Kick-off memo: oil-free vacuum pump for laboratories and dental suites

Laboratories, dental suites and makers of medical equipment want vacuum without oil in the exhaust or oil to top up. We will build them an oilless rotary vane vacuum pump. It is sold without a motor, because customers already stock their own. Plan for 3,000 a year.

**Performance**
- Swept displacement of at least 28 m³/h at 1,725 rpm.
- 65 mbar absolute or better when warm, with the inlet shut.
- Continuous duty on clean, dry air in rooms of 0 to 40 °C.

**Motor (customer's)**
- 750 W, NEMA 56C face: 114.3 mm pilot and four 3/8-16 bolts on a 149.2 mm circle.
- The shaft is 15.875 mm with a 4.76 mm key. Its tip stands 52.4 mm ahead of the face and its axis 88.9 mm above the mounting surface.
- It turns clockwise, seen on the shaft end.
- The pump carries the motor: up to 150 N, acting 130 mm behind the face.
- The drive must stand three times the rated torque.

**Installation**
- The pump is bolted down in a bay 480 mm wide, 300 mm long (without motor) and 350 mm high, open at the front.
- 25 kg at most, without motor.
- The customer's intake line ends in an R 3/4 thread to ISO 7-1.
- Fingers must be kept from moving parts to ISO 13857.

**Service**
- Dirt must be kept out of the pump, and the pump's own dust out of the room.
- Filters must be cleaned without moving the pump or undoing pipework.
- Vanes should last 5,000 hours. They are changed on site with motor and pipes in place.

**Cost**
- Works cost of 320 euros at most, without motor. Customers compare us with oil-lubricated pumps, so special parts have to earn their place.

Processes and suppliers are open.

---

28 m³/h at 1,725 rpm is 0.27 litres a turn. I aim higher because a dry pump leaks at every edge. The motor gives 750 W / 180.6 rad/s = 4.2 N m, so the drive must stand 12.6 N m. Nearly all of the 750 W ends as heat in a machine with no oil to carry it off.

**A rotor that almost touches**

I choose a 100 mm bore, 80 long, with the rotor's axis 7 above the bore's. Four vanes then sweep about 0.31 litres a turn. Six would seal a little better, but I estimate vane friction at 175 W for four and gas work at 550 W. Half as much friction again would pass 750 W.

No oil film closes the line between outlet and inlet, so the rotor runs 0.075 from the bore at the top: 100/2 − 7 − 85.85/2. That gap governs much of what follows.

Putting the rotor on the motor's own shaft would save two bearings and a coupling. But 1 bar on a rotor 85.85 by 80 is about 690 N. At 50 mm from the motor's face that bends a 15.875 shaft by 0.044, more than half the gap. I give the pump its own shaft, 25 thick between bearings 108 apart, which bends about 0.005. Two bought 6204 bearings carry 345 N each.

Body, end plates and rotor are all grey iron. An aluminium body would be lighter, but 25 kg leaves room for iron. Warmed by 80 K, aluminium would also add 80 × 12e-6 × 80 = 0.077 to an end clearance of 0.15, and it would need a liner for the vanes to rub on. The cost target settles it: sand-cast iron, honed, is its own liner.

The vanes are carbon graphite, which lubricates itself. Radial slots that left 5 mm of iron round the shaft would be 25 deep, and with the vane 14 out only 11 would stay in. I set the slots 20 off the axis. They are 43 deep at mid-width and hold a 42 mm vane, of which at least 24 stays in. Rotation throws the vanes out with 17 to 31 N, so there are no springs. A shallow groove in the leading face lets the higher pressure in behind the vane.

The end clearance comes from one polyester gasket, 0.15 thick, at the drive end. The dead end joint is ground iron on iron, so opening it for new vanes doesn't disturb the setting. Two disc springs press the shaft toward the drive end with about 150 N. A threaded cap there stops the bearing and centres the rotor between the plates. Two dowels at each end place the bearings against the bore; their holes are held within 0.02 on every piece.

**Carrying somebody else's motor**

The drive end plate, three arms, motor ring and foot are one iron casting. A bolted-on motor adapter would add a joint and its errors between bearing seat and motor register. The motor's weight acts 147 behind the middle of the stand under the ring: 150 N × 0.147 m = 22 N m. If that stand, 88 by 15, took it all alone, it would bend at 22,000 / (88 × 15² / 6) = 6.7 MPa. Even the weakest grey iron, GJL-100, stands about 100, and the arms share the load, so strength is no issue.

The ring's face is 107 from the plate's running face, which leaves 1.7 between the two shaft tips. A toothed rubber sleeve joins two identical sintered flanges. Using one pressing for both halves makes 6,000 a year from one tool.

At three times rated torque the pump's shaft has 13.1 mm of round left under its keyway: 16 × 12,600 / (π × 13.1³) = 29 MPa. The key takes about 60 MPa on its flank. Tripled for the keyway's notch, the shaft's stress is 87. Normalised C45 yields at about 175 in shear and 305 in tension, so it is enough for both.

**Getting the heat out**

The body has lengthwise fins, 5.2 thick at mid-length, reaching 88 from the bore's centre. They lie along the casting's draw and along the air stream. A 124 mm fan at the dead end draws air through a domed grille, and the dome turns it along the fins. A second fan of 113 on the coupling cools the drive plate; that size still passes through the 114.35 motor register. Fans and dome are moulded in glass-filled polyamide, because the dome's ears are screwed to a body I expect at up to 110 °C. Anyone unscrewing a filter jar can be burnt, by the muffler's hot glass or by the fins 27 beside it. So a yellow label on the dome's button, at the very front of the pump, shows the hot surface sign and says to let it cool.

The gaps between the fins are 10 to 12 wide and lead round the rims of both guards. Behind slots over 10 wide ISO 13857 asks 100, and the fans stand about 35 from the body's ends. So a flat steel screen is clamped under the dome. Its 54 bars leave openings of at most 7.8, for which 20 is enough. By estimate it takes a quarter of the air's way from dome to fins. At the drive end no air has to pass from the fins, so the drive plate reaches out between the arms to within about 1 of the slotted band round the coupling. The second fan breathes through the band's 54 slots.

**Filters that come off downwards**

Each filter is a die-cast head with a glass jar below and a bought cartridge inside. Above the body they won't fit: the fins reach 170 and a filter is 197 tall, 367 against 350 allowed. I hang them at either side on bent stainless pipes. Air always crosses the head from right to left, so the same head and jar serve as intake filter and as muffler. That again halves the tooling, which the cost target asks for. Each jar has 106 mm of air beneath it and needs 81 to drop clear of the cartridge's stud.

**Making and assembling it**

At 3,000 a year, sand casting suits the three iron housings, with running faces ground and the bore honed. The rotor is turned, slotted, broached and ground. Heads are die cast, jars blown, dust deflectors stamped and the fin screen laser cut. Bearings, springs, circlips, keys, dowels, screws, plugs, cartridges and the label are bought.

1. Shrink the rotor onto the shaft against its collar.
2. Bolt the body, with dowels and gasket, to the bracket.
3. Insert the rotor, then the drive-end deflector and bearing.
4. Add the vanes, dead end plate, second deflector and bearing.
5. Fit springs and snap ring, then set the end cap.
6. Fit fin screen, fan, dome, label and coupling, then plugs, pipes and filters.
7. The motor goes on at the customer's, with its coupling half. A slotted steel band is then sprung over the arms and screwed on.

**Check against the memo**

- Displacement: met. 0.31 × 1,725 × 60 / 1,000 = 32 m³/h.
- 65 mbar warm: to be tested. My leak estimate is about 61 warm and 77 cold.
- Running on 750 W: to be tested. The estimate is 725 W, a thin margin, and covers only gas and vanes. The draw of the fans and bearing seals has to be added.
- Continuous duty at 0 to 40 °C: to be tested, with the fin screen in the air stream.
- Oil-free: not shown. There is no oil, but only contact seals keep the bearings' grease from the vacuum, and they aren't made to hold a pressure difference. Grease loss is to be tested.
- Motor face, shaft, height and rotation: met. The register is 114.35, the bolt circle 149.2, the coupling bore 15.9 and the axis 88.9 up. Seen from the dome, the rotor turns clockwise.
- Motor weight: met, as above.
- Three times torque: met in shaft and keys; the sleeve's rubber teeth are to be tested.
- Bay: met, at 426 wide, 273 long and 303 high.
- 25 kg: about 18 by estimate, to be weighed.
- Intake thread: met, Rp 3/4 in the head.
- Fingers: the dome's slots are 5 wide and 12 or more from the blades, the band's 5 wide and 17.5 away, where 10 is asked. The fin screen's openings are at most 7.8 wide and 33 from the fan, where 20 is asked. The slit between drive plate and band is about 1 wide, too narrow for a fingertip. All are met.
- Dirt and dust: a filter on each side; how much they hold back is to be tested.
- Filter cleaning in place: met.
- Vane life of 5,000 hours: to be tested.
- Vane change on site: met. The dead end plate draws off forwards with its bearing, using two puller holes.
- 320 euros: not costed. Parts and assembly have to be priced before release.

Some weak spots stay open. With the errors of holes, dowels and run-out at their worst and the rotor 40 K hotter than the body, the top gap shrinks to about 0.02 by estimate. A G6 seat can take another (0.025 + 0.011) / 2 = 0.018 and play in the bearing the rest, so the rotor can touch the bore. The top gap or these tolerances must change, and the leak estimate with them. Each pump is also run in and tested. Only the springs hold the shaft against a pull toward the dead end, with 150 N where the coupling sleeve slides at about 10. The bearings' own seals are the only shaft seals, which saves two parts; if grease gets past, separate seals must go in. A vane put in backwards doesn't jam, but it seals badly, so it needs a mark that isn't in the model yet. Unbolted and without its motor, the pump tips onto its dome, because its weight lies 6 ahead of the short foot. The toe must reach further forward, or a prop must come with the pump.

design.py (build123d, millimetres) builds the pieces and their assembly, and ends with product, the parts list, where each made piece names the folder of its shop programs. Part 1 of 2:

FILE: design.py
"""Oilless rotary vane vacuum pump for a separate motor, with intake filter and muffler."""
from math import cos, radians, sin, sqrt, tan

from build123d import *


AXIS_H = 88.9  # shaft height of a NEMA 56 motor
DRAFT, ROOT_R = 1, 3
SLOPE = tan(radians(DRAFT))
PORT_D, PORT_PITCH, PORT_CORE = 26.44, 1.814, 24.2
PIPE_TAPER, PIPE_GAUGE, PIPE_GRIP = 1 / 16, 9.5, 12  # R 3/4 ends: hand tight at the gauge length, then one to two turns with the wrench
PORT_TAP, PORT_DRILL, PASSAGE_D, PASSAGE_X = 16.5, 19.5, 19, 64

# Pumping chamber, 0.31 litres a turn
BORE_D, LENGTH, OFFSET, TOP_GAP, GASKET_T = 100, 80, 7, 0.075, 0.15
ROTOR_D = BORE_D - 2 * (OFFSET + TOP_GAP)
VANES, SLOT_W, SLOT_OFF, SLOT_FLOOR, KEY_ANGLE = 4, 5, 20, -5.5, 45  # a vane put in backwards still clears the floor
VANE_T, VANE_L, VANE_HEEL, TIP_R, TIP_OFF = SLOT_W - 0.05, LENGTH + GASKET_T - 0.07, 32, 10, 16  # heel and offset count from the centre of the tip's arc
VENT_W, VENT_DEEP = 16, 0.6  # a groove in the vane's leading face lets the higher pressure under it; the trailing face seals
POCKET_DEEP, INLET_W, INLET_FROM, INLET_TO = 8, 28, -35, 55
OUTLET_W, OUTLET_AT = 22, 130  # a cell opens at 0.57 of its volume, so that 750 W turn the pump at full vacuum
CROSS_DEEP = {1: 50, -1: 38}  # the holes behind the plugs, on the inlet and the outlet side

# Body, about the centre of its bore
BARREL_R, FIN_R, FIN_T, FIN_CORNER, FIN_FLOOR = 65, 88, 5.2, 8, -70  # fins end as thick as iron will run
SIDE_FIN_PITCH, TOP_FIN_PITCH, FINS = 16, 15, 7
PORT_X, PORT_TOP, PORT_W, PORT_SIDE = 66, 81, 40, 85.5
PLUG_Y, PLUG_PAD_D, PLUG_FACE, PLUG_L, PLUG_OUT = 33, 38, 88, 17, 4.5
EYE_PAD_W, EYE_D, EYE_DEEP, EYE_TOP, EYE_SEAT, EYE_SEAT_W = 22, 8, 15, 87, 85.4, 24  # milled flat for a DIN 580 M8 eye bolt
EAR_X, EAR_Y, EAR_R, EAR_SCREW = 61, 65, 7.5, 5
BOLTS, BOLT_R, BOLT_D, BOLT_HOLE, BOLT_SEAT, SEAT_D, TAP_DEEP = 8, 57.5, 6, 6.6, 9, 12, 14
DOWEL_D, DOWEL_HOLE, DOWEL_SLIP, DOWEL_L, DOWEL_ANGLES = 5, 4.99, 5.02, 16, (45, 135)  # tight in the body; both end plates slide on them
DOWEL_ZONE = 0.02

# End plates, from their running faces
PLATE_T, HUB_D, HUB_H, HUB_FLOOR, SHAFT_HOLE, COLLAR_HOLE = 10.5, 64, 30, 4, 25.4, 28
PULLER_AT = [(-57, 0), (57, 0)]  # tapped for a puller that bears on the shaft's end, to change the vanes
PULL_LAND, DISH_RELIEF = 5.5, (46, 28)  # this land draws the bearing off by its inner ring, clear of the deflector's dish
BEARING_ID, BEARING_OD, BEARING_W, BEARING_Z = 20, 47, 14, 7  # 6204
BEARING_END, JOURNAL_D, HOUSING_D, LEAD_IN = BEARING_Z + BEARING_W, BEARING_ID + 0.01, BEARING_OD + 0.02, 0.6  # k5 and G6: the outer rings slide
SPRING_OD, SPRING_ID, SPRING_T, SPRING_H, SHIM_T = 46.5, 30.5, 0.6, 0.85, 1  # each spring is 1.5 high when free, and presses with 150 N
SNAP_Z, SNAP_T, SNAP_GROOVE_D, SNAP_GROOVE_W = BEARING_END + 2 * SPRING_H + SHIM_T, 1.75, 49.5, 1.85  # DIN 472
CAP_D, CAP_PITCH, CAP_L, CAP_NOSE, CAP_RECESS, CAP_BORE = 52, 1.5, 9, (46, 2), (39, 1), 22
CAP_RELIEF_D, CAP_RELIEF_Z, CAP_RELIEF_W = 52.4, BEARING_END - 1, 3
SPANNER_R, SPANNER_D, SPANNER_DEEP = 18, 5, 4
DEFLECTOR_D, DEFLECTOR_HOLE, DEFLECTOR_T = 44, 20.2, 0.8

# Foot bracket, from its running face
RING_D, RING_Z, RING_FACE, RING_EDGE, RING_PAD = 166, 97, 107, 1, 1.5
REGISTER_D, MOTOR_PCD, MOTOR_HOLE = 114.35, 149.2, 10.3  # NEMA 56C face with its 114.3 pilot, for 3/8-16 socket screws
ARM_IN, ARM_OUT, ARM_W, ARM_BLEND, PARTING = 65, 74, 40, 3, 48
FOOT_W, FOOT_TOE, FOOT_HEEL, FOOT_T, TOE_T, RELIEF_W = 186, -14, 100, 11, 8, 110
FOOT_HOLE, FOOT_HOLES = 9, [(x, z) for x in (-70, 70) for z in (7, 83)]
STAND_W, STAND_Z, KEEL_W, KEEL_H, NOTCH_W = 88, 83, 10, 18, 15

# Coupling guard: a rolled band, sprung over the arms and screwed to them once the motor is on; angles count from the top
BAND_T, BAND_FROM, BAND_TO, BAND_WRAP, BAND_BEND, ARM_SCREW, BAND_HOLE = 0.6, 4, 94, 140, 1, 5, 6
BAND_LIP = (STAND_W / 2 + 0.5, FOOT_T + 1 - AXIS_H)  # its ends run down beside the stands to the foot
BAND_ROWS, BAND_SLOTS, BAND_SLOT, BAND_PITCH, BAND_FIELD = (30, 60, 120), 9, (28, 5), 8, 46  # the blades run 17.5 behind them; ISO 13857 asks 10
BAND_NOTCH_W, BAND_NOTCH_Z = 18, 86  # for the heads of the motor's bolts
BAND_EDGE = 0.2  # it is spread by hand, so every punched edge is rounded

# Shaft, fans and coupling, mostly
SHAFT_D, ROTOR_GRIP, COLLAR_D, SHAFT_END, CENTRE_DEEP, SLIP = 25, 0.02, 27.5, 93, 3, 0.04
DRIVE_D, DRIVE_KEYWAY = 15.9, 4.8  # both flanges slide on a 56C motor's shaft of 15.875 and its 3/16 key
FAN_AT, FAN_SEAT_D, FAN_SHOULDER_D, FAN_FLAT = 75, 16, 19.5, 6.5
SHOULDER = LENGTH / 2 + BEARING_Z - DEFLECTOR_T + GASKET_T / 2
JOURNAL_END = LENGTH / 2 + BEARING_END + 2
ROTOR_KEY, DRIVE_KEY, DRIVE_KEY_AT = (8, 7, 40, 4), (4.76, 4.76, 18, 2.75), 82  # wide, high, long, deep in the shaft
FLANGE_AT, FLANGE_D, FLANGE_HUB_D, FLANGE_HUB_L, FLANGE_WEB, FLANGE_RIM = 72, 62, 32, 11, 10, 8
FLANGE_FLOOR = FLANGE_HUB_L + FLANGE_WEB  # both halves clear a 56C shaft: its shoulder stands 4.8, its tip 52.4 before the motor's face
TEETH, TOOTH_TIP, TOOTH_ROOT, SLEEVE_L, SLEEVE_ID, SLEEVE_GRIP, SLEEVE_PLAY, SLEEVE_LEAD = 18, 27, 24, 20, 36, 0.05, 2, 1.5
SET_SCREW_D, SET_SCREW_L, SET_SCREW_SINK, KEY_PLAY = 5, 10, (5.5, 11), 0.3
SET_SCREW_Z = FLANGE_HUB_L + FLANGE_WEB / 2  # 25 from the tip of the motor's shaft, whose key is 35 long
CLIP_D, CLIP_T, CLIP_GROOVE_W, FAN_CLIP_D, FAN_CLIP_T, FAN_GROOVE_W = 30.3, 1.5, 1.6, 15.2, 1, 1.1  # DIN 471
BLADES, FAN_WALL, FAN_ROOT_R, FAN_DISC_D, FAN_GRIP, FAN_TURN = 10, 2.5, 1.2, 80, 0.2, 15
FAN_D, FAN_H, FAN_HUB, DRIVE_FAN_D, DRIVE_FAN_H, DRIVE_FAN_HUB = 124, 18, 8, 113, 10, 6

# Fin screen, between the body's end face and the guard
SCREEN_BARS, SCREEN_BAR_W, SCREEN_T = 54, 1.5, 1.5  # the bars leave 7.8 at most, 33 from the fan; ISO 13857 asks 20

# Guard, from the fin screen
GUARD_R, GUARD_SHOULDER, GUARD_CROWN, GUARD_BLEND, GUARD_WALL, EAR_T = 82, 64, 79, 39, 2.5, 3.5
BUTTON_R, BUTTON_TOP, LABEL_D, LABEL_T = 15.5, 84, 24, 0.2
SPOKES, SPOKE_W, SLOT_RINGS, GRILLE_R, GRILLE_PITCH, GRILLE_SLOT = 12, 4.5, 5, 18.5, 8.5, 5
ARROW_Z, ARROW_FLOOR = 31, 79
ARROW = [(14, 0), (7, 3), (7, 1), (-6, 1), (-8, 3.5), (-12, 3.5), (-10, 0)]

# Pipes, heads and jars; the head counts from its lower edge, the jar from its foot
PIPE_D, PIPE_WALL, PIPE_THREAD, PIPE_CONE, BEND_R, PIPE_H, FILTER_X = 26.9, 2.9, 14.5, 20, 30, 286, 163
PIPE_TIP_D = PORT_D - PIPE_TAPER * PIPE_GAUGE
HEAD_HALF, HEAD_AXIS, PAD_R, PAD_T, RIDGE_R, HEAD_WALL = 36.5, 40, 16.5, 9.5, 15.5, 2.5
SKIRT_R, SKIRT_H, LIP_H, DRUM_R, DRUM_H = 36.5, 19.5, 3, 32.7, 51
JAR_THREAD, JAR_PITCH, JAR_THREAD_L, JAR_SEAT, JAR_RELIEF = 66.6, 4.23, 15, 16, (67, 5)  # for a GPI 66-400 jar finish, 6 threads an inch
JAR_CREST, JAR_ROOT, JAR_LAND = 65.2, 62.6, 1.5
HEAD_MINOR, SEAT_R = 63.2, 29  # the seat backs the gasket over the jar's rim
TUBE_R, TUBE_END, PILOT_L, STUD_D, STUD_BOSS_Z, STUD_GRIP, STUD_L, PORT_BOSS = 16, 21, 4, 6, 38, 10, 115, 14.5
JAR_R, JAR_H, JAR_WALL, JAR_GASKET_T, JAR_GASKET_ID, SQUEEZE = 48, 154, 3, 3, 57, 0.6  # a soft gasket of 40 Shore A
CARTRIDGE_D, CARTRIDGE_ID, CARTRIDGE_L, CARTRIDGE_BITE = 52, 27, 80, 1  # the nut presses the tube's rim into the cartridge
DISC_D, DISC_T, DISC_RISE = 53, 1, 2.5  # its raised middle and the tube's pilot centre the cartridge
HOOD_W, HOOD_DEEP, HOOD_R, HOOD_UP, HOOD_DOWN, HOOD_GAP = 29, 14.5, 11.5, 14, 23, 0.5
HOOD_WALL, SPIGOT_L = 2, PIPE_GRIP + HOOD_GAP

UP = (Align.CENTER, Align.CENTER, Align.MIN)
BOLT_ANGLES = [360 / BOLTS * (k + 0.5) for k in range(BOLTS)]
BOLT_AT, DOWEL_AT = ([(BOLT_R * cos(radians(a)), BOLT_R * sin(radians(a))) for a in angles] for angles in (BOLT_ANGLES, DOWEL_ANGLES))
EAR_AT = [(x, y) for x in (-EAR_X, EAR_X) for y in (-EAR_Y, EAR_Y)]
PLATE_BOLTS, PLATE_DOWELS = ([(x, y - OFFSET) for x, y in at] for at in (BOLT_AT, DOWEL_AT))
BODY_EARS = [(x, y + OFFSET) for x, y in EAR_AT]
PIPE_FOOT = AXIS_H - OFFSET + PORT_TOP - PIPE_GRIP
PIPE_RISE, PIPE_REACH = PIPE_H - PIPE_FOOT, FILTER_X - HEAD_HALF + PIPE_GRIP - PORT_X
THREAD_R, NECK_R, MOUTH_R = JAR_THREAD / 2, JAR_ROOT / 2, JAR_ROOT / 2 - JAR_WALL
JAR_OUTER = [(0, 3), (27, 3, 10), (33, 0, 6), (JAR_R, 0, 13), (JAR_R, JAR_H - 50, 25), (NECK_R, JAR_H - 23, 4), (NECK_R, JAR_H - 21.5),
             (NECK_R + 4, JAR_H - 18.5, 2), (THREAD_R, JAR_H - 16), (THREAD_R, JAR_H - JAR_LAND), (NECK_R, JAR_H - JAR_LAND + 0.5), (NECK_R, JAR_H, 0.4)]
JAR_INNER = [(0, 6.5), (28, 6.5, 10), (33.5, 3.5, 3), (JAR_R - JAR_WALL, 3.5, 10), (JAR_R - JAR_WALL, JAR_H - 51, 22),
             (MOUTH_R, JAR_H - 24, 7), (MOUTH_R, JAR_H)]
DEFLECTOR_FORM = [(DEFLECTOR_HOLE / 2, 0), (14, 0, 3), (17, -0.8, 3), (DEFLECTOR_D / 2, -0.8)]
DISC_FORM = [(BOLT_HOLE / 2, DISC_RISE), (CARTRIDGE_ID / 2 - 4, DISC_RISE, 1.5), (CARTRIDGE_ID / 2 - 1, 0, 2.5), (DISC_D / 2, 0)]
BAND_END = (ARM_OUT * sin(radians(BAND_WRAP)), ARM_OUT * cos(radians(BAND_WRAP)))
BAND_KNEE = (BAND_LIP[0], BAND_END[1] + (BAND_END[0] - BAND_LIP[0]) * tan(radians(BAND_WRAP)))


def outline(points):
    """A face through (x, y) or (x, y, corner radius)."""
    face = Face(Wire.make_polygon([p[:2] for p in points]))
    for x, y, radius in (p for p in points if len(p) == 3):
        face = face.fillet_2d(radius, [face.vertices().sort_by_distance((x, y, 0))[0]])
    return face if face.normal_at().Z > 0 else -face


def flanked(flank, left, right):
    """A face with the same flank outside its left and its right edge."""
    return outline([(right + out, *rest) for out, *rest in flank] + [(left - out, *rest) for out, *rest in reversed(flank)])


def turned(points):
    """A solid about z from its half section."""
    with BuildPart() as part:
        with BuildSketch(Plane.XZ):
            add(outline(points))
        revolve(axis=Axis.Z)
    return part.part


def ring(outside, inside, height):
    with BuildPart() as part:
        Cylinder(outside / 2, height, align=UP)
        Hole(inside / 2)
    return part.part


def beside(points, t):
    """The same run of lines and corner radii, t to its left."""
    ways = [(Vector(b[:2]) - Vector(a[:2])).normalized() for a, b in zip(points, points[1:])]
    moved = []
    for p, a, b in zip(points, ways[:1] + ways, ways + ways[-1:]):
        q = Vector(p[:2]) + Vector(0, 0, t).cross(a + b) / (1 + a.dot(b))
        moved.append((q.X, q.Y, *(r - t if a.cross(b).Z > 0 else r + t for r in p[2:])))
    return moved


def keyway_top(d, key):
    return d / 2 - key[3] + key[1] + KEY_PLAY


def port_pockets():
    with BuildPart() as pockets:
        with BuildSketch():
            SlotArc(Edge.make_circle(BORE_D / 2, start_angle=INLET_FROM, end_angle=INLET_TO), 2 * POCKET_DEEP)
        extrude(amount=INLET_W / 2, both=True)
        with BuildSketch():
            window = Vector(BORE_D / 2, 0).rotate(Axis.Z, OUTLET_AT)
            SlotArc(Edge.make_line(window, (-BORE_D / 2, window.Y)), 2 * POCKET_DEEP)
        extrude(amount=OUTLET_W / 2, both=True)
    return pockets.part


def body_casting(stock=0):
    """The body's outside, drafted both ways from its middle."""
    half = LENGTH / 2 + stock
    with BuildPart() as casting:
        with BuildSketch():
            Rectangle(2 * FIN_R + 4, (FINS - 1) * SIDE_FIN_PITCH + FIN_T)
            Rectangle((FINS - 1) * TOP_FIN_PITCH + FIN_T, 2 * FIN_R + 4)
            for angle, pitch in ((0, SIDE_FIN_PITCH), (90, TOP_FIN_PITCH)):  # round-bottomed gaps leave the fins
                gap = pitch - FIN_T
                across = [(k + 1 - FINS / 2) * pitch for k in range(FINS - 1)]
                with PolarLocations(0, 2, angle), Locations(*[(sqrt((BARREL_R + 1 + gap / 2) ** 2 - y * y) + FIN_R / 2, y) for y in across]):
                    SlotCenterToCenter(FIN_R, gap, mode=Mode.SUBTRACT)
        extrude(amount=half, taper=DRAFT)
        add(turned([(0, 0), (FIN_R - 0.2, 0), (FIN_R - 2, LENGTH / 2 - 1, FIN_CORNER), (BARREL_R + 4, LENGTH / 2 - 1), (BARREL_R + 3.5, half), (0, half)]), mode=Mode.INTERSECT)
        with BuildSketch(Plane.YZ):
            add(outline([(FIN_FLOOR, 0), (FIN_FLOOR + 1.5 * SLOPE * LENGTH, LENGTH), (-2 * FIN_R, LENGTH), (-2 * FIN_R, 0)]))
        extrude(amount=FIN_R, both=True, mode=Mode.SUBTRACT)
        mirror(about=Plane.XY)
        with BuildSketch(Plane.XZ.offset(-BORE_D / 2)):  # pad for a lifting eye
            Rectangle(2 * TOP_FIN_PITCH, EYE_PAD_W)
        extrude(amount=BORE_D / 2 - EYE_TOP)
        with BuildPart() as side:
            with BuildSketch(Plane.XZ.offset(-SIDE_FIN_PITCH)):  # port boss
                w, root = PORT_W / 2, TOP_FIN_PITCH * (FINS // 2)
                add(outline([(root, -w / 2), (PORT_X - 10, -w, 16), (PORT_SIDE - 0.5, -w, 4), (PORT_SIDE, 0), (PORT_SIDE - 0.5, w, 4), (PORT_X - 10, w, 16), (root, w / 2)]))
            extrude(amount=SIDE_FIN_PITCH - PORT_TOP - stock)
            with BuildSketch(Plane.YZ.offset(PORT_X)), Locations((PLUG_Y, 0)):
                Circle(PLUG_PAD_D / 2)
            extrude(amount=PLUG_FACE + stock - PORT_X)
            with BuildSketch():  # bosses for the guard's screws
                with Locations((EAR_X, OFFSET + EAR_Y)):
                    Circle(EAR_R + 0.5)
                x, y, top = EAR_X + EAR_R + 0.5, OFFSET - EAR_Y - EAR_R - 0.5, -SIDE_FIN_PITCH * (FINS // 2)
                add(outline([(root, y), (x, y, EAR_R), (x, top), (root, top)]))
            extrude(amount=half, taper=DRAFT)
        mirror(side.part, Plane.YZ)
    return casting.part


def make_body():
    with BuildPart() as body:
        add(body_casting())
        Hole(BORE_D / 2)
        add(port_pockets(), mode=Mode.SUBTRACT)
        for way in (1, -1):
            with Locations(Plane((0, 0, way * LENGTH / 2), x_dir=(way, 0, 0), z_dir=(0, 0, way))):
                with Locations(*BOLT_AT):
                    Hole(BOLT_D / 2, TAP_DEEP)
                with Locations(*DOWEL_AT):
                    Hole(DOWEL_HOLE / 2, DOWEL_L / 2 + 1)
            with Locations(Plane((way * PORT_X, PORT_TOP, 0), z_dir=(0, 1, 0))):
                Hole(PORT_D / 2, PORT_TAP)
                Hole(PORT_CORE / 2, PORT_DRILL)
            with Locations(Plane((way * PASSAGE_X, PORT_TOP, 0), z_dir=(0, 1, 0))):
                Hole(PASSAGE_D / 2, PORT_TOP - PLUG_Y)
            with Locations(Plane((way * PLUG_FACE, PLUG_Y, 0), z_dir=(way, 0, 0))):
                Hole(PORT_D / 2, PORT_TAP)
                Hole(PORT_CORE / 2, CROSS_DEEP[way])
        with Locations(*[(x, y, LENGTH / 2) for x, y in BODY_EARS]):
            Hole(EAR_SCREW / 2, TAP_DEEP)
        with Locations(Plane((0, EYE_SEAT, 0), z_dir=(0, 1, 0))):
            Hole(EYE_D / 2, EYE_DEEP)
        with Locations((0, EYE_SEAT)):
            Box(BORE_D, FIN_R, EYE_SEAT_W, align=(Align.CENTER, Align.MIN, Align.CENTER), mode=Mode.SUBTRACT)
    return body.part


def plate_holes(shaft_hole, floor, mouth):
    """What both end plates have cut away, from the running face."""
    with BuildPart() as holes:
        Cylinder(shaft_hole / 2, HUB_H, align=UP)
        r = HOUSING_D / 2
        add(turned([(0, floor), (r, floor), (r, mouth - LEAD_IN), (r + LEAD_IN, mouth), (0, mouth)]))
        with Locations(*PLATE_BOLTS):
            Cylinder(BOLT_HOLE / 2, PLATE_T, align=UP)
            with Locations((0, 0, BOLT_SEAT)):
                Cylinder(SEAT_D / 2, PLATE_T, align=UP)
        with Locations(*PLATE_DOWELS):
            Cylinder(DOWEL_SLIP / 2, PLATE_T + 1, align=UP)
    return holes.part


def plate_casting(stock=0):
    with BuildPart() as plate:
        with BuildSketch(Plane.XY.offset(-stock)), Locations((0, -OFFSET)):
            Circle(BARREL_R + stock * tan(radians(2 * DRAFT)))
        extrude(amount=PLATE_T + stock, taper=2 * DRAFT)
        add(bearing_hub(stock))
    return plate.part


def bearing_hub(stock):
    r, lean = HUB_D / 2, 2 * SLOPE
    return turned([(0, PLATE_T - 1), (r + 6, PLATE_T - 1), (r + 6, PLATE_T), (r + lean * (HUB_H - PLATE_T), PLATE_T, ROOT_R), (r - lean * stock, HUB_H + stock), (0, HUB_H + stock)])


def make_dead_end_plate():
    with BuildPart() as plate:
        add(plate_casting())
        add(plate_holes(SHAFT_HOLE, PULL_LAND, HUB_H), mode=Mode.SUBTRACT)
        with Locations((0, 0, HUB_FLOOR)):
            add(ring(*DISH_RELIEF, PULL_LAND - HUB_FLOOR), mode=Mode.SUBTRACT)
        with Locations(*PULLER_AT):
            Hole(BOLT_D / 2)
        with Locations((0, 0, SNAP_Z + SNAP_T - SNAP_GROOVE_W)):
            Cylinder(SNAP_GROOVE_D / 2, SNAP_GROOVE_W, align=UP, mode=Mode.SUBTRACT)
    return plate.part


def bracket_casting(stock=0):
    """Drive end plate, three arms, motor ring and foot, drafted both ways from the parting."""
    floor = -AXIS_H
    with BuildPart() as casting:
        with BuildSketch(Plane.ZY):  # foot
            add(outline([(FOOT_TOE, floor - stock / 2), (PARTING, floor - stock), (FOOT_HEEL, floor - stock / 2),
                         (FOOT_HEEL, floor + TOE_T, 1.5), (PARTING, floor + FOOT_T), (FOOT_TOE, floor + TOE_T, 1.5)]))
        extrude(amount=FOOT_W, both=True)
        with BuildSketch(Plane.XZ):
            add(flanked([(-2, FOOT_TOE, 2), (0, PARTING), (-2, FOOT_HEEL, 2)], -FOOT_W / 2, FOOT_W / 2))
        extrude(amount=2 * AXIS_H, mode=Mode.INTERSECT)
        with BuildSketch(Plane.ZY):  # its middle is lower, to clear the body
            add(outline([(FOOT_TOE - 1, floor + TOE_T - 2), (PARTING, floor + TOE_T), (PARTING, 0), (FOOT_TOE - 1, 0)]))
        extrude(amount=RELIEF_W / 2, both=True, mode=Mode.SUBTRACT)
        with BuildSketch(Plane.XY.offset(PLATE_T)):  # roots of the arms
            Rectangle(2 * ARM_OUT + 2, ARM_W)
            Rectangle(ARM_W, ARM_OUT + 1, align=(Align.CENTER, Align.MIN))
            Circle(ARM_OUT, mode=Mode.INTERSECT)
        extrude(amount=HUB_FLOOR - PLATE_T, taper=2 * DRAFT)
        with BuildSketch(Plane.XY.offset(PLATE_T)):  # a web between the arms keeps fingers off the drive fan
            Circle(ARM_OUT - 1)
        extrude(amount=HUB_FLOOR - PLATE_T, taper=2 * DRAFT)
        with BuildSketch(Plane.XY.offset(PLATE_T)), Locations((0, -OFFSET)):  # end plate
            Circle(BARREL_R + 0.5)
        extrude(amount=-PLATE_T - stock, taper=2 * DRAFT)
        add(bearing_hub(stock))
        with BuildSketch(Plane.XY.offset(PLATE_T)), Locations((0, floor + 2)):
            Rectangle(STAND_W, AXIS_H / 2, align=(Align.CENTER, Align.MIN))
        extrude(amount=2 - PLATE_T, taper=2 * DRAFT)
        with BuildSketch(Plane.XY.offset(PLATE_T - 1)):  # keel
            add(flanked([(KEEL_H, floor + 2), (0, floor + FOOT_T, 2 * ROOT_R), (0, floor + KEEL_H, 2)], -KEEL_W / 2, KEEL_W / 2))
        extrude(amount=STAND_Z)
        with BuildPart(mode=Mode.PRIVATE) as arm:
            lean = SLOPE * (RING_Z - PARTING)
            flank = [(-lean, PLATE_T - 1), (0, PARTING), (-lean, RING_Z, ARM_BLEND), (ARM_BLEND, RING_Z), (ARM_BLEND, RING_Z + 1)]
            with BuildSketch(Plane.YZ):
                add(flanked(flank, -ARM_W / 2, ARM_W / 2))
            extrude(amount=RING_D / 2)
            with BuildSketch(Plane.XZ):
                add(flanked(flank, -ARM_OUT, -ARM_IN))
            revolve(axis=Axis.Z, mode=Mode.INTERSECT)
        with PolarLocations(0, 3, 0, 270):
            add(arm.part)
        with BuildPart():  # motor ring on its stand
            with Locations((0, floor + 2, STAND_Z)):
                Box(STAND_W, AXIS_H - ARM_IN + 2, RING_Z + RING_EDGE - STAND_Z, align=(Align.CENTER, Align.MIN, Align.MIN))
            Cylinder(ARM_IN, RING_Z, align=UP, mode=Mode.SUBTRACT)
            r, top = RING_D / 2, RING_FACE + stock
            add(turned([(REGISTER_D / 2 - stock, RING_Z), (r, RING_Z, RING_EDGE), (r - 2 * SLOPE * (top - RING_Z), top), (REGISTER_D / 2 - stock, top)]))
        with BuildSketch(Plane.XY.offset(RING_Z)):  # a pad on the ring outside each arm
            with PolarLocations(ARM_OUT, 3, 0, 270):
                Rectangle(ARM_W, ARM_W - 2)
            Circle(r - 2 * RING_EDGE, mode=Mode.INTERSECT)
            Circle((ARM_IN + ARM_OUT) / 2, mode=Mode.SUBTRACT)
        extrude(amount=-RING_PAD)
        with BuildSketch(Plane.XY.offset(STAND_Z)):  # notches let a key reach the body's bolts
            for x, y in PLATE_BOLTS:
                SlotCenterPoint((0.8 * x, 0.8 * y), (x, y), NOTCH_W)
        extrude(amount=top, mode=Mode.SUBTRACT)
    return casting.part


def make_foot_bracket():
    with BuildPart() as bracket:
        add(bracket_casting())
        add(plate_holes(COLLAR_HOLE, HUB_FLOOR, CAP_RELIEF_Z), mode=Mode.SUBTRACT)
        with Locations((0, 0, CAP_RELIEF_Z)):
            Cylinder(CAP_D / 2, HUB_H, align=UP, mode=Mode.SUBTRACT)
            Cylinder(CAP_RELIEF_D / 2, CAP_RELIEF_W, align=UP, mode=Mode.SUBTRACT)
        with Locations((0, 0, RING_FACE)), PolarLocations(MOTOR_PCD / 2, 4, 45):
            Hole(MOTOR_HOLE / 2, RING_FACE - RING_Z)
        with Locations(*[Plane((x, -AXIS_H, z), z_dir=(0, -1, 0)) for x, z in FOOT_HOLES]):
            Hole(FOOT_HOLE / 2, FOOT_T)
        with Locations(Plane((0, 0, PARTING), z_dir=(1, 0, 0))):
            Hole(ARM_SCREW / 2)
    return bracket.part


def make_coupling_guard():
    lip = [BAND_END, (*BAND_KNEE, BAND_BEND + BAND_T), BAND_LIP]

    def facing(angle, z):
        return Plane((0, 0, z), x_dir=Vector(-1, 0).rotate(Axis.Z, -angle), z_dir=Vector(0, 1).rotate(Axis.Z, -angle))

    with BuildPart() as guard:
        with BuildSketch(Plane.XY.offset(BAND_FROM)):
            Circle(ARM_OUT + BAND_T)
            Circle(ARM_OUT, mode=Mode.SUBTRACT)
            add(outline([(0, 0), (2 * BAND_END[0], 2 * BAND_END[1]), (RING_D, RING_D), (0, RING_D)]), mode=Mode.INTERSECT)
            add(outline(lip + beside(lip, BAND_T)[::-1]))
        extrude(amount=BAND_TO - BAND_FROM)
        with BuildSketch(*[facing(angle, BAND_FIELD) for angle in BAND_ROWS]), GridLocations(0, BAND_PITCH, 1, BAND_SLOTS):
            SlotOverall(*BAND_SLOT)
        with BuildSketch(facing(90, PARTING)):
            Circle(BAND_HOLE / 2)
        for angle, width in ((45, BAND_NOTCH_W), (135, ARM_OUT)):  # the lower notch runs out through the lip
            with BuildSketch(facing(angle, BAND_NOTCH_Z)), Locations((BAND_NOTCH_W / 2, 0)):
                Rectangle(width, BAND_NOTCH_W, align=(Align.MAX, Align.MIN))
        extrude(amount=RING_D, mode=Mode.SUBTRACT)
        mirror(about=Plane.YZ)
        punched = guard.faces().filter_by(lambda face: face.area < BAND_T * face.outer_wire().length / 2)
        fillet(punched.edges().filter_by(lambda edge: edge.length > BAND_T + BAND_EDGE), BAND_EDGE)
    return guard.part


def make_body_gasket():
    with BuildPart() as gasket:
        add(ring(2 * BARREL_R, BORE_D + 1, GASKET_T))
        with Locations(*BOLT_AT, *DOWEL_AT):
            Hole(BOLT_HOLE / 2)
    return gasket.part


def make_rotor():
    with BuildPart() as rotor:
        with BuildSketch():
            Circle(ROTOR_D / 2)
            Circle(SHAFT_D / 2, mode=Mode.SUBTRACT)
            Rectangle(keyway_top(SHAFT_D, ROTOR_KEY), ROTOR_KEY[0], KEY_ANGLE, (Align.MIN, Align.CENTER), Mode.SUBTRACT)
            with PolarLocations(0, VANES), Locations((SLOT_FLOOR, SLOT_OFF)):
                Rectangle(ROTOR_D, SLOT_W, align=(Align.MIN, Align.CENTER), mode=Mode.SUBTRACT)
        extrude(amount=LENGTH / 2, both=True)
        with Locations((0, 0, -LENGTH / 2)):
            Cone(SHAFT_D / 2 + LEAD_IN, SHAFT_D / 2 - LEAD_IN, 2 * LEAD_IN, align=UP, mode=Mode.SUBTRACT)
    return rotor.part


def make_vane():
    """Its origin is the centre of the curved bevel that rides on the bore."""
    with BuildPart() as vane:
        with BuildSketch():
            Circle(TIP_R)
            Rectangle(VANE_HEEL, 2 * TIP_R, align=(Align.MAX, Align.CENTER))
            with Locations((0, SLOT_OFF - TIP_OFF)):
                Rectangle(BORE_D, VANE_T, mode=Mode.INTERSECT)
        extrude(amount=VANE_L / 2, both=True)
        with Locations((0, SLOT_OFF - TIP_OFF - VANE_T / 2)):
            Box(BORE_D, 2 * VENT_DEEP, VENT_W, mode=Mode.SUBTRACT)
    return vane.part


def vane_reach(angle):
    """How far out a vane stands when its slot points this way and its tip is on the bore."""
    a = radians(angle)
    return sqrt((BORE_D / 2 - TIP_R) ** 2 - (TIP_OFF + OFFSET * cos(a)) ** 2) - OFFSET * sin(a)


def make_key(key):
    with BuildPart() as part:
        with BuildSketch(Plane.ZX):
            SlotOverall(key[2], key[0])
        extrude(amount=key[1])
    return part.part


def fan_end(stock=0):
    """Radius and distance from the shaft's middle, from this end to the collar."""
    end, shoulder, journal, seat = (FAN_SEAT_D - SLIP) / 2, FAN_SHOULDER_D / 2, JOURNAL_D / 2 + stock, (SHAFT_D + ROTOR_GRIP) / 2 + stock
    return [(end - 0.5, SHAFT_END), (end, SHAFT_END - 0.5), (end, FAN_AT), (shoulder, FAN_AT), (shoulder, JOURNAL_END), (journal, JOURNAL_END - 1),
            (journal, SHOULDER), (SHAFT_D / 2 - 0.2, SHOULDER), (seat, SHOULDER - 1), (seat, -LENGTH / 2), (COLLAR_D / 2, -LENGTH / 2)]


def drive_end(stock=0):
    end, journal = (DRIVE_D - SLIP) / 2 + stock, JOURNAL_D / 2 + stock
    return [(end - 0.5, SHAFT_END), (end, SHAFT_END - 0.5), (end, JOURNAL_END), (journal - 0.5, JOURNAL_END), (journal, JOURNAL_END - 1), (journal, SHOULDER), (COLLAR_D / 2, SHOULDER)]


ROTOR_KEY_PLACE = Pos(0, SHAFT_D / 2 - ROTOR_KEY[3], 0)
DRIVE_KEY_PLACE = Pos(0, DRIVE_D / 2 - DRIVE_KEY[3], -DRIVE_KEY_AT)


def make_shaft():
    with BuildPart() as shaft:
        centre = [(0, SHAFT_END - CENTRE_DEEP), (CENTRE_DEEP * tan(radians(30)), SHAFT_END)]
        add(turned(centre + fan_end() + [(r, -z) for r, z in reversed(centre + drive_end())]))
        with Locations((0, 0, FAN_AT + FAN_HUB)):
            add(ring(SHAFT_D, FAN_CLIP_D, FAN_GROOVE_W), mode=Mode.SUBTRACT)
        with Locations((0, FAN_FLAT - SLIP / 2, FAN_AT)):
            Box(SHAFT_D, SHAFT_D, SHAFT_END, align=(Align.CENTER, Align.MIN, Align.MIN), mode=Mode.SUBTRACT)
        add(ROTOR_KEY_PLACE * make_key(ROTOR_KEY), mode=Mode.SUBTRACT)
        add(DRIVE_KEY_PLACE * make_key(DRIVE_KEY), mode=Mode.SUBTRACT)
    return shaft.part


def make_end_cap():
    r, (nose_d, nose_l), (recess_d, recess_l) = CAP_D / 2, CAP_NOSE, CAP_RECESS
    with BuildPart() as cap:
        add(turned([(recess_d / 2, 0), (nose_d / 2, 0), (nose_d / 2, nose_l), (r - 1, nose_l), (r, nose_l + 1), (r, CAP_L), (CAP_BORE / 2, CAP_L), (CAP_BORE / 2, recess_l), (recess_d / 2, recess_l)]))
        with Locations((0, 0, CAP_L)), PolarLocations(SPANNER_R, 2):
            Hole(SPANNER_D / 2, SPANNER_DEEP)
    return cap.part


def make_deflector():
    return turned(DEFLECTOR_FORM + beside(DEFLECTOR_FORM, DEFLECTOR_T)[::-1])


def make_holder_disc():
    return turned(DISC_FORM + beside(DISC_FORM, DISC_T)[::-1])


def paddle_fan(d, height, seat_d, hub_l):
    hub_r = seat_d / 2 + FAN_WALL + 0.5
    with BuildPart() as fan:
        with BuildSketch(), PolarLocations(d / 2, BLADES):
            Rectangle(d / 2 - hub_r - 4, FAN_WALL, align=(Align.MAX, Align.CENTER))
        extrude(amount=height, taper=DRAFT)
        for radius, high in ((FAN_DISC_D / 2, FAN_WALL), (hub_r, hub_l)):
            Cone(radius, radius - SLOPE * high, high, align=UP)
        disc = fan.faces().filter_by(Plane.XY).sort_by(Axis.Z)[1]
        roots = disc.edges().filter_by(lambda edge: edge.center().length < FAN_DISC_D / 2 - 1)  # of the blades and the hub
        rim_corners = fan.edges().filter_by_position(Axis.Z, 0.1, FAN_WALL - 0.1)
        fillet(roots + rim_corners, FAN_ROOT_R)
    return fan.part


def make_fan():
    """It slides on the shaft's flat, between shoulder and circlip."""
    with BuildPart() as fan:
        add(paddle_fan(FAN_D, FAN_H, FAN_SEAT_D, FAN_HUB))
        with BuildSketch():
            Circle(FAN_SEAT_D / 2)
            split(bisect_by=Plane.XZ.offset(-FAN_FLAT))
        extrude(amount=FAN_HUB, mode=Mode.SUBTRACT)
    return fan.part


def make_drive_fan():
    with BuildPart() as fan:
        add(paddle_fan(DRIVE_FAN_D, DRIVE_FAN_H, FLANGE_HUB_D, DRIVE_FAN_HUB))
        Hole((FLANGE_HUB_D - FAN_GRIP) / 2)
    return fan.part


def coupling_teeth(proud=0):
    tooth = ((TOOTH_ROOT, -0.33), (TOOTH_TIP, -0.17), (TOOTH_TIP, 0.17), (TOOTH_ROOT, 0.33))
    corners = [(r + proud, radians((k + share) * 360 / TEETH)) for k in range(TEETH) for r, share in tooth]
    return outline([(r * cos(a), r * sin(a)) for r, a in corners])


def flange_bore(stock=0):
    """For a 5/8 inch shaft with a 3/16 key, as on a NEMA 56C motor."""
    with BuildSketch() as bore:
        Circle(DRIVE_D / 2 - stock)
        Rectangle(keyway_top(DRIVE_D, DRIVE_KEY), DRIVE_KEYWAY, align=(Align.MIN, Align.CENTER))
    return bore.sketch


def make_coupling_flange():
    with BuildPart() as flange:
        Cylinder(FLANGE_HUB_D / 2, FLANGE_HUB_L, align=UP)
        with Locations((0, 0, FLANGE_HUB_L)):
            Cylinder(FLANGE_D / 2, FLANGE_WEB + FLANGE_RIM, align=UP)
        extrude(Pos(Z=FLANGE_FLOOR) * coupling_teeth(), FLANGE_RIM, mode=Mode.SUBTRACT)
        extrude(flange_bore(), FLANGE_FLOOR, mode=Mode.SUBTRACT)
        with Locations((0, 0, FLANGE_HUB_L - DRIVE_FAN_HUB - CLIP_GROOVE_W)):
            add(ring(FLANGE_D, CLIP_D, CLIP_GROOVE_W), mode=Mode.SUBTRACT)
        with PolarLocations(FLANGE_D / 2, 2, 0, 180), Locations(Location((0, 0, SET_SCREW_Z), (0, 90, 0))):
            CounterBoreHole(SET_SCREW_D / 2, SET_SCREW_SINK[0] / 2, SET_SCREW_SINK[1], FLANGE_D / 2)
    return flange.part


def make_coupling_sleeve():
    with BuildPart() as sleeve:
        with BuildSketch():
            add(coupling_teeth(SLEEVE_GRIP))
        extrude(amount=SLEEVE_L / 2, both=True)
        Cylinder(TOOTH_TIP + 1, SLEEVE_L - 2 * FLANGE_RIM - 1)
        lead = [(SLEEVE_ID / 2, SLEEVE_L / 2), (TOOTH_ROOT - 0.5, SLEEVE_L / 2), (TOOTH_TIP, SLEEVE_L / 2 - SLEEVE_LEAD), (FLANGE_D / 2, SLEEVE_LEAD)]
        add(turned(lead + [(r, -z) for r, z in reversed(lead)]), mode=Mode.INTERSECT)
    return sleeve.part


def dome(wall=0):
    """The guard's outer form, or the room inside its wall."""
    button_foot = GUARD_CROWN - (GUARD_CROWN - GUARD_SHOULDER) * BUTTON_R / GUARD_R
    form = [(GUARD_R, 0), (GUARD_R - 2, GUARD_SHOULDER, GUARD_BLEND), (BUTTON_R, button_foot, 1), (BUTTON_R - 0.5, BUTTON_TOP, GUARD_WALL + 0.3), (0, BUTTON_TOP)]
    (rim, _), *rest = beside(form, wall)
    return turned([(0, 0), (rim, 0), *rest])


def arrow():
    """Sunk in the top of the guard: the rotor turns clockwise."""
    with BuildPart() as mark:
        with BuildSketch(Plane.XZ.offset(-ARROW_FLOOR)), Locations((0, ARROW_Z)):
            add(outline(ARROW + [(x, -z) for x, z in ARROW[-2:0:-1]]))
        extrude(amount=-GUARD_R)
        add(dome(0.7), mode=Mode.SUBTRACT)
    return mark.part


def make_fin_screen():
    """Bars across the gaps between the fins, clamped under the guard."""
    with BuildPart() as screen:
        with BuildSketch():
            RectangleRounded(2 * (EAR_X + EAR_R), 2 * (EAR_Y + EAR_R), EAR_R)
            Circle(GUARD_R)
            Circle(GUARD_R - GUARD_WALL, mode=Mode.SUBTRACT)
            with PolarLocations(GUARD_R - 1, SCREEN_BARS):
                Rectangle(25, SCREEN_BAR_W, align=(Align.MAX, Align.CENTER))
            with Locations((0, -OFFSET)):  # a ring round the dead end plate holds their inner ends
                Circle(BARREL_R + 1 + SCREEN_BAR_W)
                Circle(BARREL_R + 1, mode=Mode.SUBTRACT)
        extrude(amount=SCREEN_T)
        with Locations(*EAR_AT):
            Hole(EAR_SCREW / 2 + 0.25)
    return screen.part


def make_guard():
    with BuildPart() as guard:
        with BuildSketch():
            RectangleRounded(2 * (EAR_X + EAR_R), 2 * (EAR_Y + EAR_R), EAR_R)
        extrude(amount=EAR_T, taper=2 * DRAFT)
        with Locations(*EAR_AT):
            Hole(EAR_SCREW / 2 + 0.25)
        add(dome())
        add(dome(GUARD_WALL), mode=Mode.SUBTRACT)
        with BuildSketch():
            for k in reversed(range(SLOT_RINGS)):
                Circle(GRILLE_R + k * GRILLE_PITCH + GRILLE_SLOT)
                Circle(GRILLE_R + k * GRILLE_PITCH, mode=Mode.SUBTRACT)
            with PolarLocations(GUARD_R / 2, SPOKES):
                Rectangle(GUARD_R, SPOKE_W, mode=Mode.SUBTRACT)
        extrude(amount=BUTTON_TOP, mode=Mode.SUBTRACT)
        add(arrow(), mode=Mode.SUBTRACT)
    return guard.part


def make_pipe():
    # Stainless, since plated steel would split in so tight a bend
    with BuildPart() as pipe:
        with BuildLine(Plane.XZ):
            FilletPolyline((0, 0), (0, PIPE_RISE), (PIPE_REACH, PIPE_RISE), radius=BEND_R)
        with BuildSketch():
            Circle(PIPE_D / 2)
            Circle(PIPE_D / 2 - PIPE_WALL, mode=Mode.SUBTRACT)
        sweep()
        with Locations(Plane.XY, Plane((PIPE_REACH, 0, PIPE_RISE), z_dir=(-1, 0, 0))):
            add(turned([(PIPE_TIP_D / 2, 0), (PIPE_D, 0), ((PIPE_TIP_D + PIPE_TAPER * PIPE_CONE) / 2, PIPE_CONE)]), mode=Mode.SUBTRACT)
    return pipe.part


def head_outside():
    with BuildPart() as head:
        with BuildSketch(Plane.YZ.offset(HEAD_HALF - PAD_T)):  # port pads
            add(outline([(-PAD_R - 0.7, LIP_H), (PAD_R + 0.7, LIP_H), (PAD_R, HEAD_AXIS + PAD_R, PAD_R), (-PAD_R, HEAD_AXIS + PAD_R, PAD_R)]))
        extrude(amount=PAD_T)
        fillet(head.faces().sort_by(Axis.X)[-1].edges().sort_by(Axis.Z)[1:], 2)
        mirror(about=Plane.YZ)
        add(turned([(0, 0), (SKIRT_R - 1.5, 0), (SKIRT_R - 1, LIP_H), (SKIRT_R - 0.2, LIP_H), (SKIRT_R - 0.6, SKIRT_H, 2), (DRUM_R, SKIRT_H, 1), (DRUM_R - 0.8, DRUM_H, 2.5), (0, DRUM_H)]))
        with Locations((0, 0, HEAD_AXIS)):
            Cylinder(RIDGE_R, 2 * HEAD_HALF - PAD_T, rotation=(0, 90, 0))
    return head.part


def head_room():
    """Above the jar's seat: the port at +x opens into the outer ring, the one at -x into the centre tube"""
    pilot, tip = CARTRIDGE_ID / 2 - 0.2, TUBE_END - PILOT_L
    roof, bore, boss, lean = HEAD_AXIS + RIDGE_R, pilot - 1.8, STUD_D - 0.5, 0.8
    with BuildPart() as room:
        add(turned([(0, JAR_SEAT), (SEAT_R, JAR_SEAT), (SEAT_R - lean, roof), (TUBE_R + lean, roof), (TUBE_R, TUBE_END), (pilot, TUBE_END), (pilot - 0.5, tip), (0, tip)]))
        boss_end = Plane((HEAD_HALF - PORT_BOSS + 1.5 * SLOPE * HEAD_AXIS, 0, 0), x_dir=(0, -1, 0), z_dir=(-1, 0, -1.5 * SLOPE))
        with BuildSketch(Plane.YZ, boss_end):  # walls round both pipe threads
            low = HEAD_AXIS - RIDGE_R
            add(outline([(-RIDGE_R - 0.5, roof), (0.5 - RIDGE_R, low, RIDGE_R - 0.3), (RIDGE_R - 0.5, low, RIDGE_R - 0.3), (RIDGE_R + 0.5, roof)]))
        extrude(amount=-HEAD_HALF, mode=Mode.SUBTRACT)
        add(turned([(0, tip), (bore, tip), (bore - lean, roof), (boss + lean / 2, roof), (boss, STUD_BOSS_Z), (0, STUD_BOSS_Z)]))
        with BuildSketch(Plane.YZ):  # the roof follows the ridge
            Rectangle(2 * DRUM_R, 2 * (DRUM_H - HEAD_WALL))
            with Locations((0, HEAD_AXIS)):
                Circle(RIDGE_R - HEAD_WALL)
        extrude(amount=DRUM_R, both=True, mode=Mode.INTERSECT)
    return room.part


def head_port(way):
    """The cored passage behind a port."""
    deep = HEAD_HALF - (STUD_D + 1.5 if way < 0 else TUBE_R + 3)
    r = PORT_CORE / 2 - 0.3
    return Plane((way * HEAD_HALF, 0, HEAD_AXIS), z_dir=(way, 0, 0)) * turned([(0, -deep), (r - 2 * SLOPE * deep, -deep), (r + 2 * SLOPE * HEAD_HALF, HEAD_HALF), (0, HEAD_HALF)])


def make_filter_head():
    with BuildPart() as head:
        add(head_outside())
        add(head_room(), mode=Mode.SUBTRACT)
        Cylinder(THREAD_R, JAR_SEAT, align=UP, mode=Mode.SUBTRACT)
        with Locations((0, 0, JAR_SEAT - JAR_RELIEF[1])):
            Cylinder(JAR_RELIEF[0] / 2, JAR_RELIEF[1], align=UP, mode=Mode.SUBTRACT)
        with Locations((0, 0, STUD_BOSS_Z)):
            Cylinder(STUD_D / 2, STUD_GRIP + 1.5, align=UP, mode=Mode.SUBTRACT)
        for way in (1, -1):
            add(head_port(way), mode=Mode.SUBTRACT)
            with Locations(Plane((way * HEAD_HALF, 0, HEAD_AXIS), z_dir=(way, 0, 0))):
                Hole(PORT_D / 2, PORT_TAP)
                Hole(PORT_CORE / 2, PORT_DRILL)
    return head.part


def hood_form(wall=0):
    """The exhaust hood, drafted up and down from its spigot's axis, or the room inside it."""
    with BuildPart() as form:
        for z, length in ((-HOOD_DOWN, HOOD_DOWN + HOOD_UP - wall),) if wall else ((0, HOOD_UP), (0, -HOOD_DOWN)):
            with BuildSketch(Plane.XY.offset(z)), Locations((HOOD_DEEP / 2, 0)):
                Rectangle(HOOD_DEEP - 2 * wall, HOOD_W - 2 * wall)
            extrude(amount=length, taper=0.6 * DRAFT)
        fillet([e for e in form.edges() if e.bounding_box().size.Z > 1 and e.center().X > HOOD_DEEP / 2], HOOD_R - wall)
        fillet(form.edges().group_by(Axis.Z)[-1], 0.6)
    return form.part


def hood_bore():
    r = PORT_D / 2 - 3
    return Plane.YZ * turned([(0, 2 * HOOD_WALL), (r - 0.5, 2 * HOOD_WALL), (r + 0.5, -4 * SPIGOT_L), (0, -4 * SPIGOT_L)])


def make_exhaust_hood():
    with BuildPart() as hood:
        add(hood_form())
        with BuildSketch(Plane.YZ.offset(1)):
            Circle(PORT_D / 2)
        extrude(amount=-SPIGOT_L - 1)
        add(hood_form(HOOD_WALL), mode=Mode.SUBTRACT)
        add(hood_bore(), mode=Mode.SUBTRACT)
    return hood.part


def make_jar():
    return turned(JAR_OUTER + JAR_INNER[::-1])


def make_jar_gasket():
    return ring(JAR_THREAD, JAR_GASKET_ID, JAR_GASKET_T)


def make_disc_spring():
    a, b = SPRING_OD / 2, SPRING_ID / 2
    return turned([(a, 0), (a, SPRING_T), (b, SPRING_H), (b, SPRING_H - SPRING_T)])


def make_flat_washer():
    return ring(SPRING_OD, SPRING_ID - 1, SHIM_T)


def make_circlip(outside, inside, t, eye_r, eye_d=2.5):
    with BuildPart() as clip:
        with BuildSketch():
            Circle(outside / 2)
            Circle(inside / 2, mode=Mode.SUBTRACT)
            add(outline([(0, 0), (outside, -outside / 3), (outside, outside / 3)]), mode=Mode.SUBTRACT)
            with PolarLocations(eye_r, 2, -24, 96):
                Circle(eye_d / 2 + 1)
                Circle(eye_d / 2, mode=Mode.SUBTRACT)
        extrude(amount=t)
    return clip.part


def make_socket_screw(d, length, across_flats, head_d=0):
    with BuildPart() as screw:
        with Locations((0, 0, -length)):
            Cylinder(d / 2, length, align=UP)
        if head_d:
            Cylinder(head_d / 2, d, align=UP)
        ends = screw.edges().filter_by(GeomType.CIRCLE).sort_by(Axis.Z)
        chamfer([ends[0], ends[-1]], min(d / 10, 1.2))
        with BuildSketch(screw.faces().sort_by(Axis.Z)[-1]):
            RegularPolygon(across_flats / 2, 6, major_radius=False)
        extrude(amount=-0.65 * across_flats, mode=Mode.SUBTRACT)
    return screw.part


def make_pan_screw():
    with BuildPart() as screw:
        add(turned([(0, -12), (2.5, -12), (2.5, 0), (4.75, 0), (4.75, 3.2, 2), (0, 3.7)]))
        with BuildSketch(Plane.XY.offset(1.5)):
            Rectangle(4.8, 1)
            Rectangle(1, 4.8)
        extrude(amount=3, mode=Mode.SUBTRACT)
    return screw.part


def front(d):
    """On the shaft's axis, d toward the guard from the body's middle."""
    return Location(Plane((0, -d, AXIS_H), x_dir=(1, 0, 0), z_dir=(0, -1, 0)))


def rear(d):
    return Location(Plane((0, d, AXIS_H), x_dir=(-1, 0, 0), z_dir=(0, 1, 0)))


def copies(name, first, last):
    return [f"{name}-{k}" for k in range(first, last + 1)]


def put(names, way, travel):
    return {"put": [names] if isinstance(names, str) else names, "from": way, "travel": travel}

if __name__ == "__main__":
    dead, drive, middle = front(LENGTH / 2), rear(LENGTH / 2 + GASKET_T), front(-GASKET_T / 2)
    ends = (drive, dead)
    # The second flange goes on the shaft of the buyer's motor
    flanges = (rear(FLANGE_AT) * Rot(Z=90), front(-FLANGE_AT - 2 * FLANGE_FLOOR - SLEEVE_L - SLEEVE_PLAY) * Rot(Z=90))
    heads = [Pos(x, 0, PIPE_H - HEAD_AXIS) for x in (FILTER_X, -FILTER_X)]  # intake filter, muffler
    guard_screws = [dead * Pos(x, y, SCREEN_T + EAR_T) for x, y in EAR_AT] + [drive * Rot(Z=a) * Pos(ARM_OUT + BAND_T, 0, PARTING) * Rot(Y=90) for a in (180, 0)]
    slots = [KEY_ANGLE + k * 360 / VANES for k in range(VANES)]
    disc_z = TUBE_END + CARTRIDGE_BITE - CARTRIDGE_L - DISC_T
    screw_tips = ((0, keyway_top(DRIVE_D, DRIVE_KEY) - KEY_PLAY), (90, (DRIVE_D - SLIP) / 2))

    vane, deflector, flange, pipe, head = make_vane(), make_deflector(), make_coupling_flange(), make_pipe(), make_filter_head()
    jar, disc, spring, pan_screw = make_jar(), make_holder_disc(), make_disc_spring(), make_pan_screw()
    jar_gasket = make_jar_gasket()
    inner, outer = ring(28.6, BEARING_ID, BEARING_W), ring(BEARING_OD, 29.2, BEARING_W)
    bolt, set_screw, plug = make_socket_screw(BOLT_D, 20, 5, 10), make_socket_screw(SET_SCREW_D, SET_SCREW_L, 2.5), make_socket_screw(PORT_D, PLUG_L, 14)
    dowel, stud = Cylinder(DOWEL_D / 2, DOWEL_L, align=UP), Cylinder(STUD_D / 2, STUD_L, align=(Align.CENTER, Align.CENTER, Align.MAX))
    nut = extrude(RegularPolygon(5, 6, major_radius=False) - Circle(STUD_D / 2), 5.2) + ring(9, STUD_D, 6)
    cartridge = ring(CARTRIDGE_D, CARTRIDGE_ID, CARTRIDGE_L)

    assembly = Compound(children=[
        drive * make_foot_bracket(),  # Foot bracket-1
        rear(LENGTH / 2) * Pos(Y=-OFFSET) * make_body_gasket(),  # Body gasket-1
        front(0) * Pos(Y=-OFFSET) * make_body(),  # Body-1
        dead * make_dead_end_plate(),  # Dead end plate-1
        *[end * Pos(x, y, -DOWEL_L / 2) * dowel for end in ends for x, y in PLATE_DOWELS],  # Dowel
        *[end * Pos(x, y, BOLT_SEAT) * bolt for end in ends for x, y in PLATE_BOLTS],  # Bolt
        middle * make_shaft(),  # Shaft-1
        middle * ROTOR_KEY_PLACE * make_key(ROTOR_KEY),  # Rotor key-1
        middle * DRIVE_KEY_PLACE * make_key(DRIVE_KEY),  # Drive key-1
        middle * Rot(Z=KEY_ANGLE) * make_rotor(),  # Rotor-1
        *[middle * Rot(Z=a) * Pos(vane_reach(a), TIP_OFF) * vane for a in slots],  # Vane
        *[end * Pos(Z=BEARING_Z - DEFLECTOR_T) * deflector for end in ends],  # Deflector
        *[end * Pos(Z=BEARING_Z) * inner for end in ends],  # Bearing inner ring
        *[end * Pos(Z=BEARING_Z) * outer for end in ends],  # Bearing outer ring
        drive * Pos(Z=BEARING_END) * make_end_cap(),  # End cap-1
        dead * Pos(Z=BEARING_END) * spring,  # Disc spring-1
        dead * Pos(Z=BEARING_END + SPRING_H) * make_flat_washer(),  # Flat washer-1
        dead * Pos(Z=SNAP_Z) * Rot(X=180) * spring,  # Disc spring-2
        dead * Pos(Z=SNAP_Z) * make_circlip(SNAP_GROOVE_D, 40.7, SNAP_T, 20.6),  # Snap ring-1
        middle * Pos(Z=FAN_AT) * make_fan(),  # Fan-1
        middle * Pos(Z=FAN_AT + FAN_HUB) * Rot(Z=90) * make_circlip(19.6, FAN_CLIP_D, FAN_CLIP_T, 9.6, 1.7),  # Fan clip-1
        dead * make_fin_screen(),  # Fin screen-1
        dead * Pos(Z=SCREEN_T) * make_guard(),  # Guard-1
        dead * Pos(Z=SCREEN_T + BUTTON_TOP) * Cylinder(LABEL_D / 2, LABEL_T, align=UP),  # Warning label-1
        drive * make_coupling_guard(),  # Coupling guard-1
        *[place * pan_screw for place in guard_screws],  # Guard screw
        *[place * flange for place in flanges],  # Coupling flange
        *[place * Rot(Z=a) * Pos(tip + SET_SCREW_L, 0, SET_SCREW_Z) * Rot(Y=90) * set_screw for place in flanges for a, tip in screw_tips],  # Set screw
        front(-FLANGE_AT - FLANGE_HUB_L) * Rot(Z=FAN_TURN) * make_drive_fan(),  # Drive fan-1
        rear(FLANGE_AT + FLANGE_HUB_L - DRIVE_FAN_HUB - CLIP_T) * make_circlip(37.5, CLIP_D, CLIP_T, 18),  # Retaining ring-1
        flanges[0] * Pos(Z=FLANGE_FLOOR + (SLEEVE_L + SLEEVE_PLAY) / 2) * make_coupling_sleeve(),  # Coupling sleeve-1
        *[Rot(Z=a) * Pos(PLUG_FACE + PLUG_OUT, 0, AXIS_H - OFFSET + PLUG_Y) * Rot(Y=90) * plug for a in (0, 180)],  # Port plug
        *[Rot(Z=a) * Pos(PORT_X, 0, PIPE_FOOT) * pipe for a in (0, 180)],  # Pipe
        *[place * head for place in heads],  # Filter head
        heads[1] * Pos(-HEAD_HALF - HOOD_GAP, 0, HEAD_AXIS) * Rot(Z=180) * make_exhaust_hood(),  # Exhaust hood-1
        *[place * Pos(Z=STUD_BOSS_Z + STUD_GRIP) * stud for place in heads],  # Stud
        *[place * Pos(Z=disc_z + DISC_T) * cartridge for place in heads],  # Filter cartridge
        *[place * Pos(Z=disc_z) * disc for place in heads],  # Holder disc
        *[place * Pos(Z=disc_z + DISC_RISE) * Rot(X=180) * nut for place in heads],  # Nut
        *[place * Pos(Z=JAR_SEAT - JAR_GASKET_T) * jar_gasket for place in heads],  # Jar gasket
        *[place * Pos(Z=JAR_SEAT - JAR_GASKET_T + SQUEEZE - JAR_H) * jar for place in heads],  # Jar
    ])

    FRONT, REAR, ABOVE, BELOW, RIGHT, LEFT = [0, -1, 0], [0, 1, 0], [0, 0, 1], [0, 0, -1], [1, 0, 0], [-1, 0, 0]
    SILVER = "#b4b7bd paint"
    reaches = [vane_reach(a) for a in range(360)]
    chamber = ["Body-1", "Body gasket-1", "Foot bracket-1", "Dead end plate-1", "Rotor-1", "Shaft-1", *copies("Vane", 1, VANES),
               *copies("Deflector", 1, 2), *copies("Bearing inner ring", 1, 2), *copies("Bearing outer ring", 1, 2)]
    bearing = {"bought": "sealed ball bearing 6204-2RS C3, contact seals and grease for 150 C", "material": "steel", "finish": "steel"}  # its seals shut the shaft's holes
    air_path = ("Filter head", "Jar", "Jar gasket", "Filter cartridge", "Holder disc", "Stud", "Nut", "Pipe", "Port plug")

    def thread(male, d, pitch, start, end):
        return {"male": male, "d": d, "pitch": pitch, "from": start, "to": end}

    def port(male, start, end):
        return thread(male, PORT_D, PORT_PITCH, start, end)
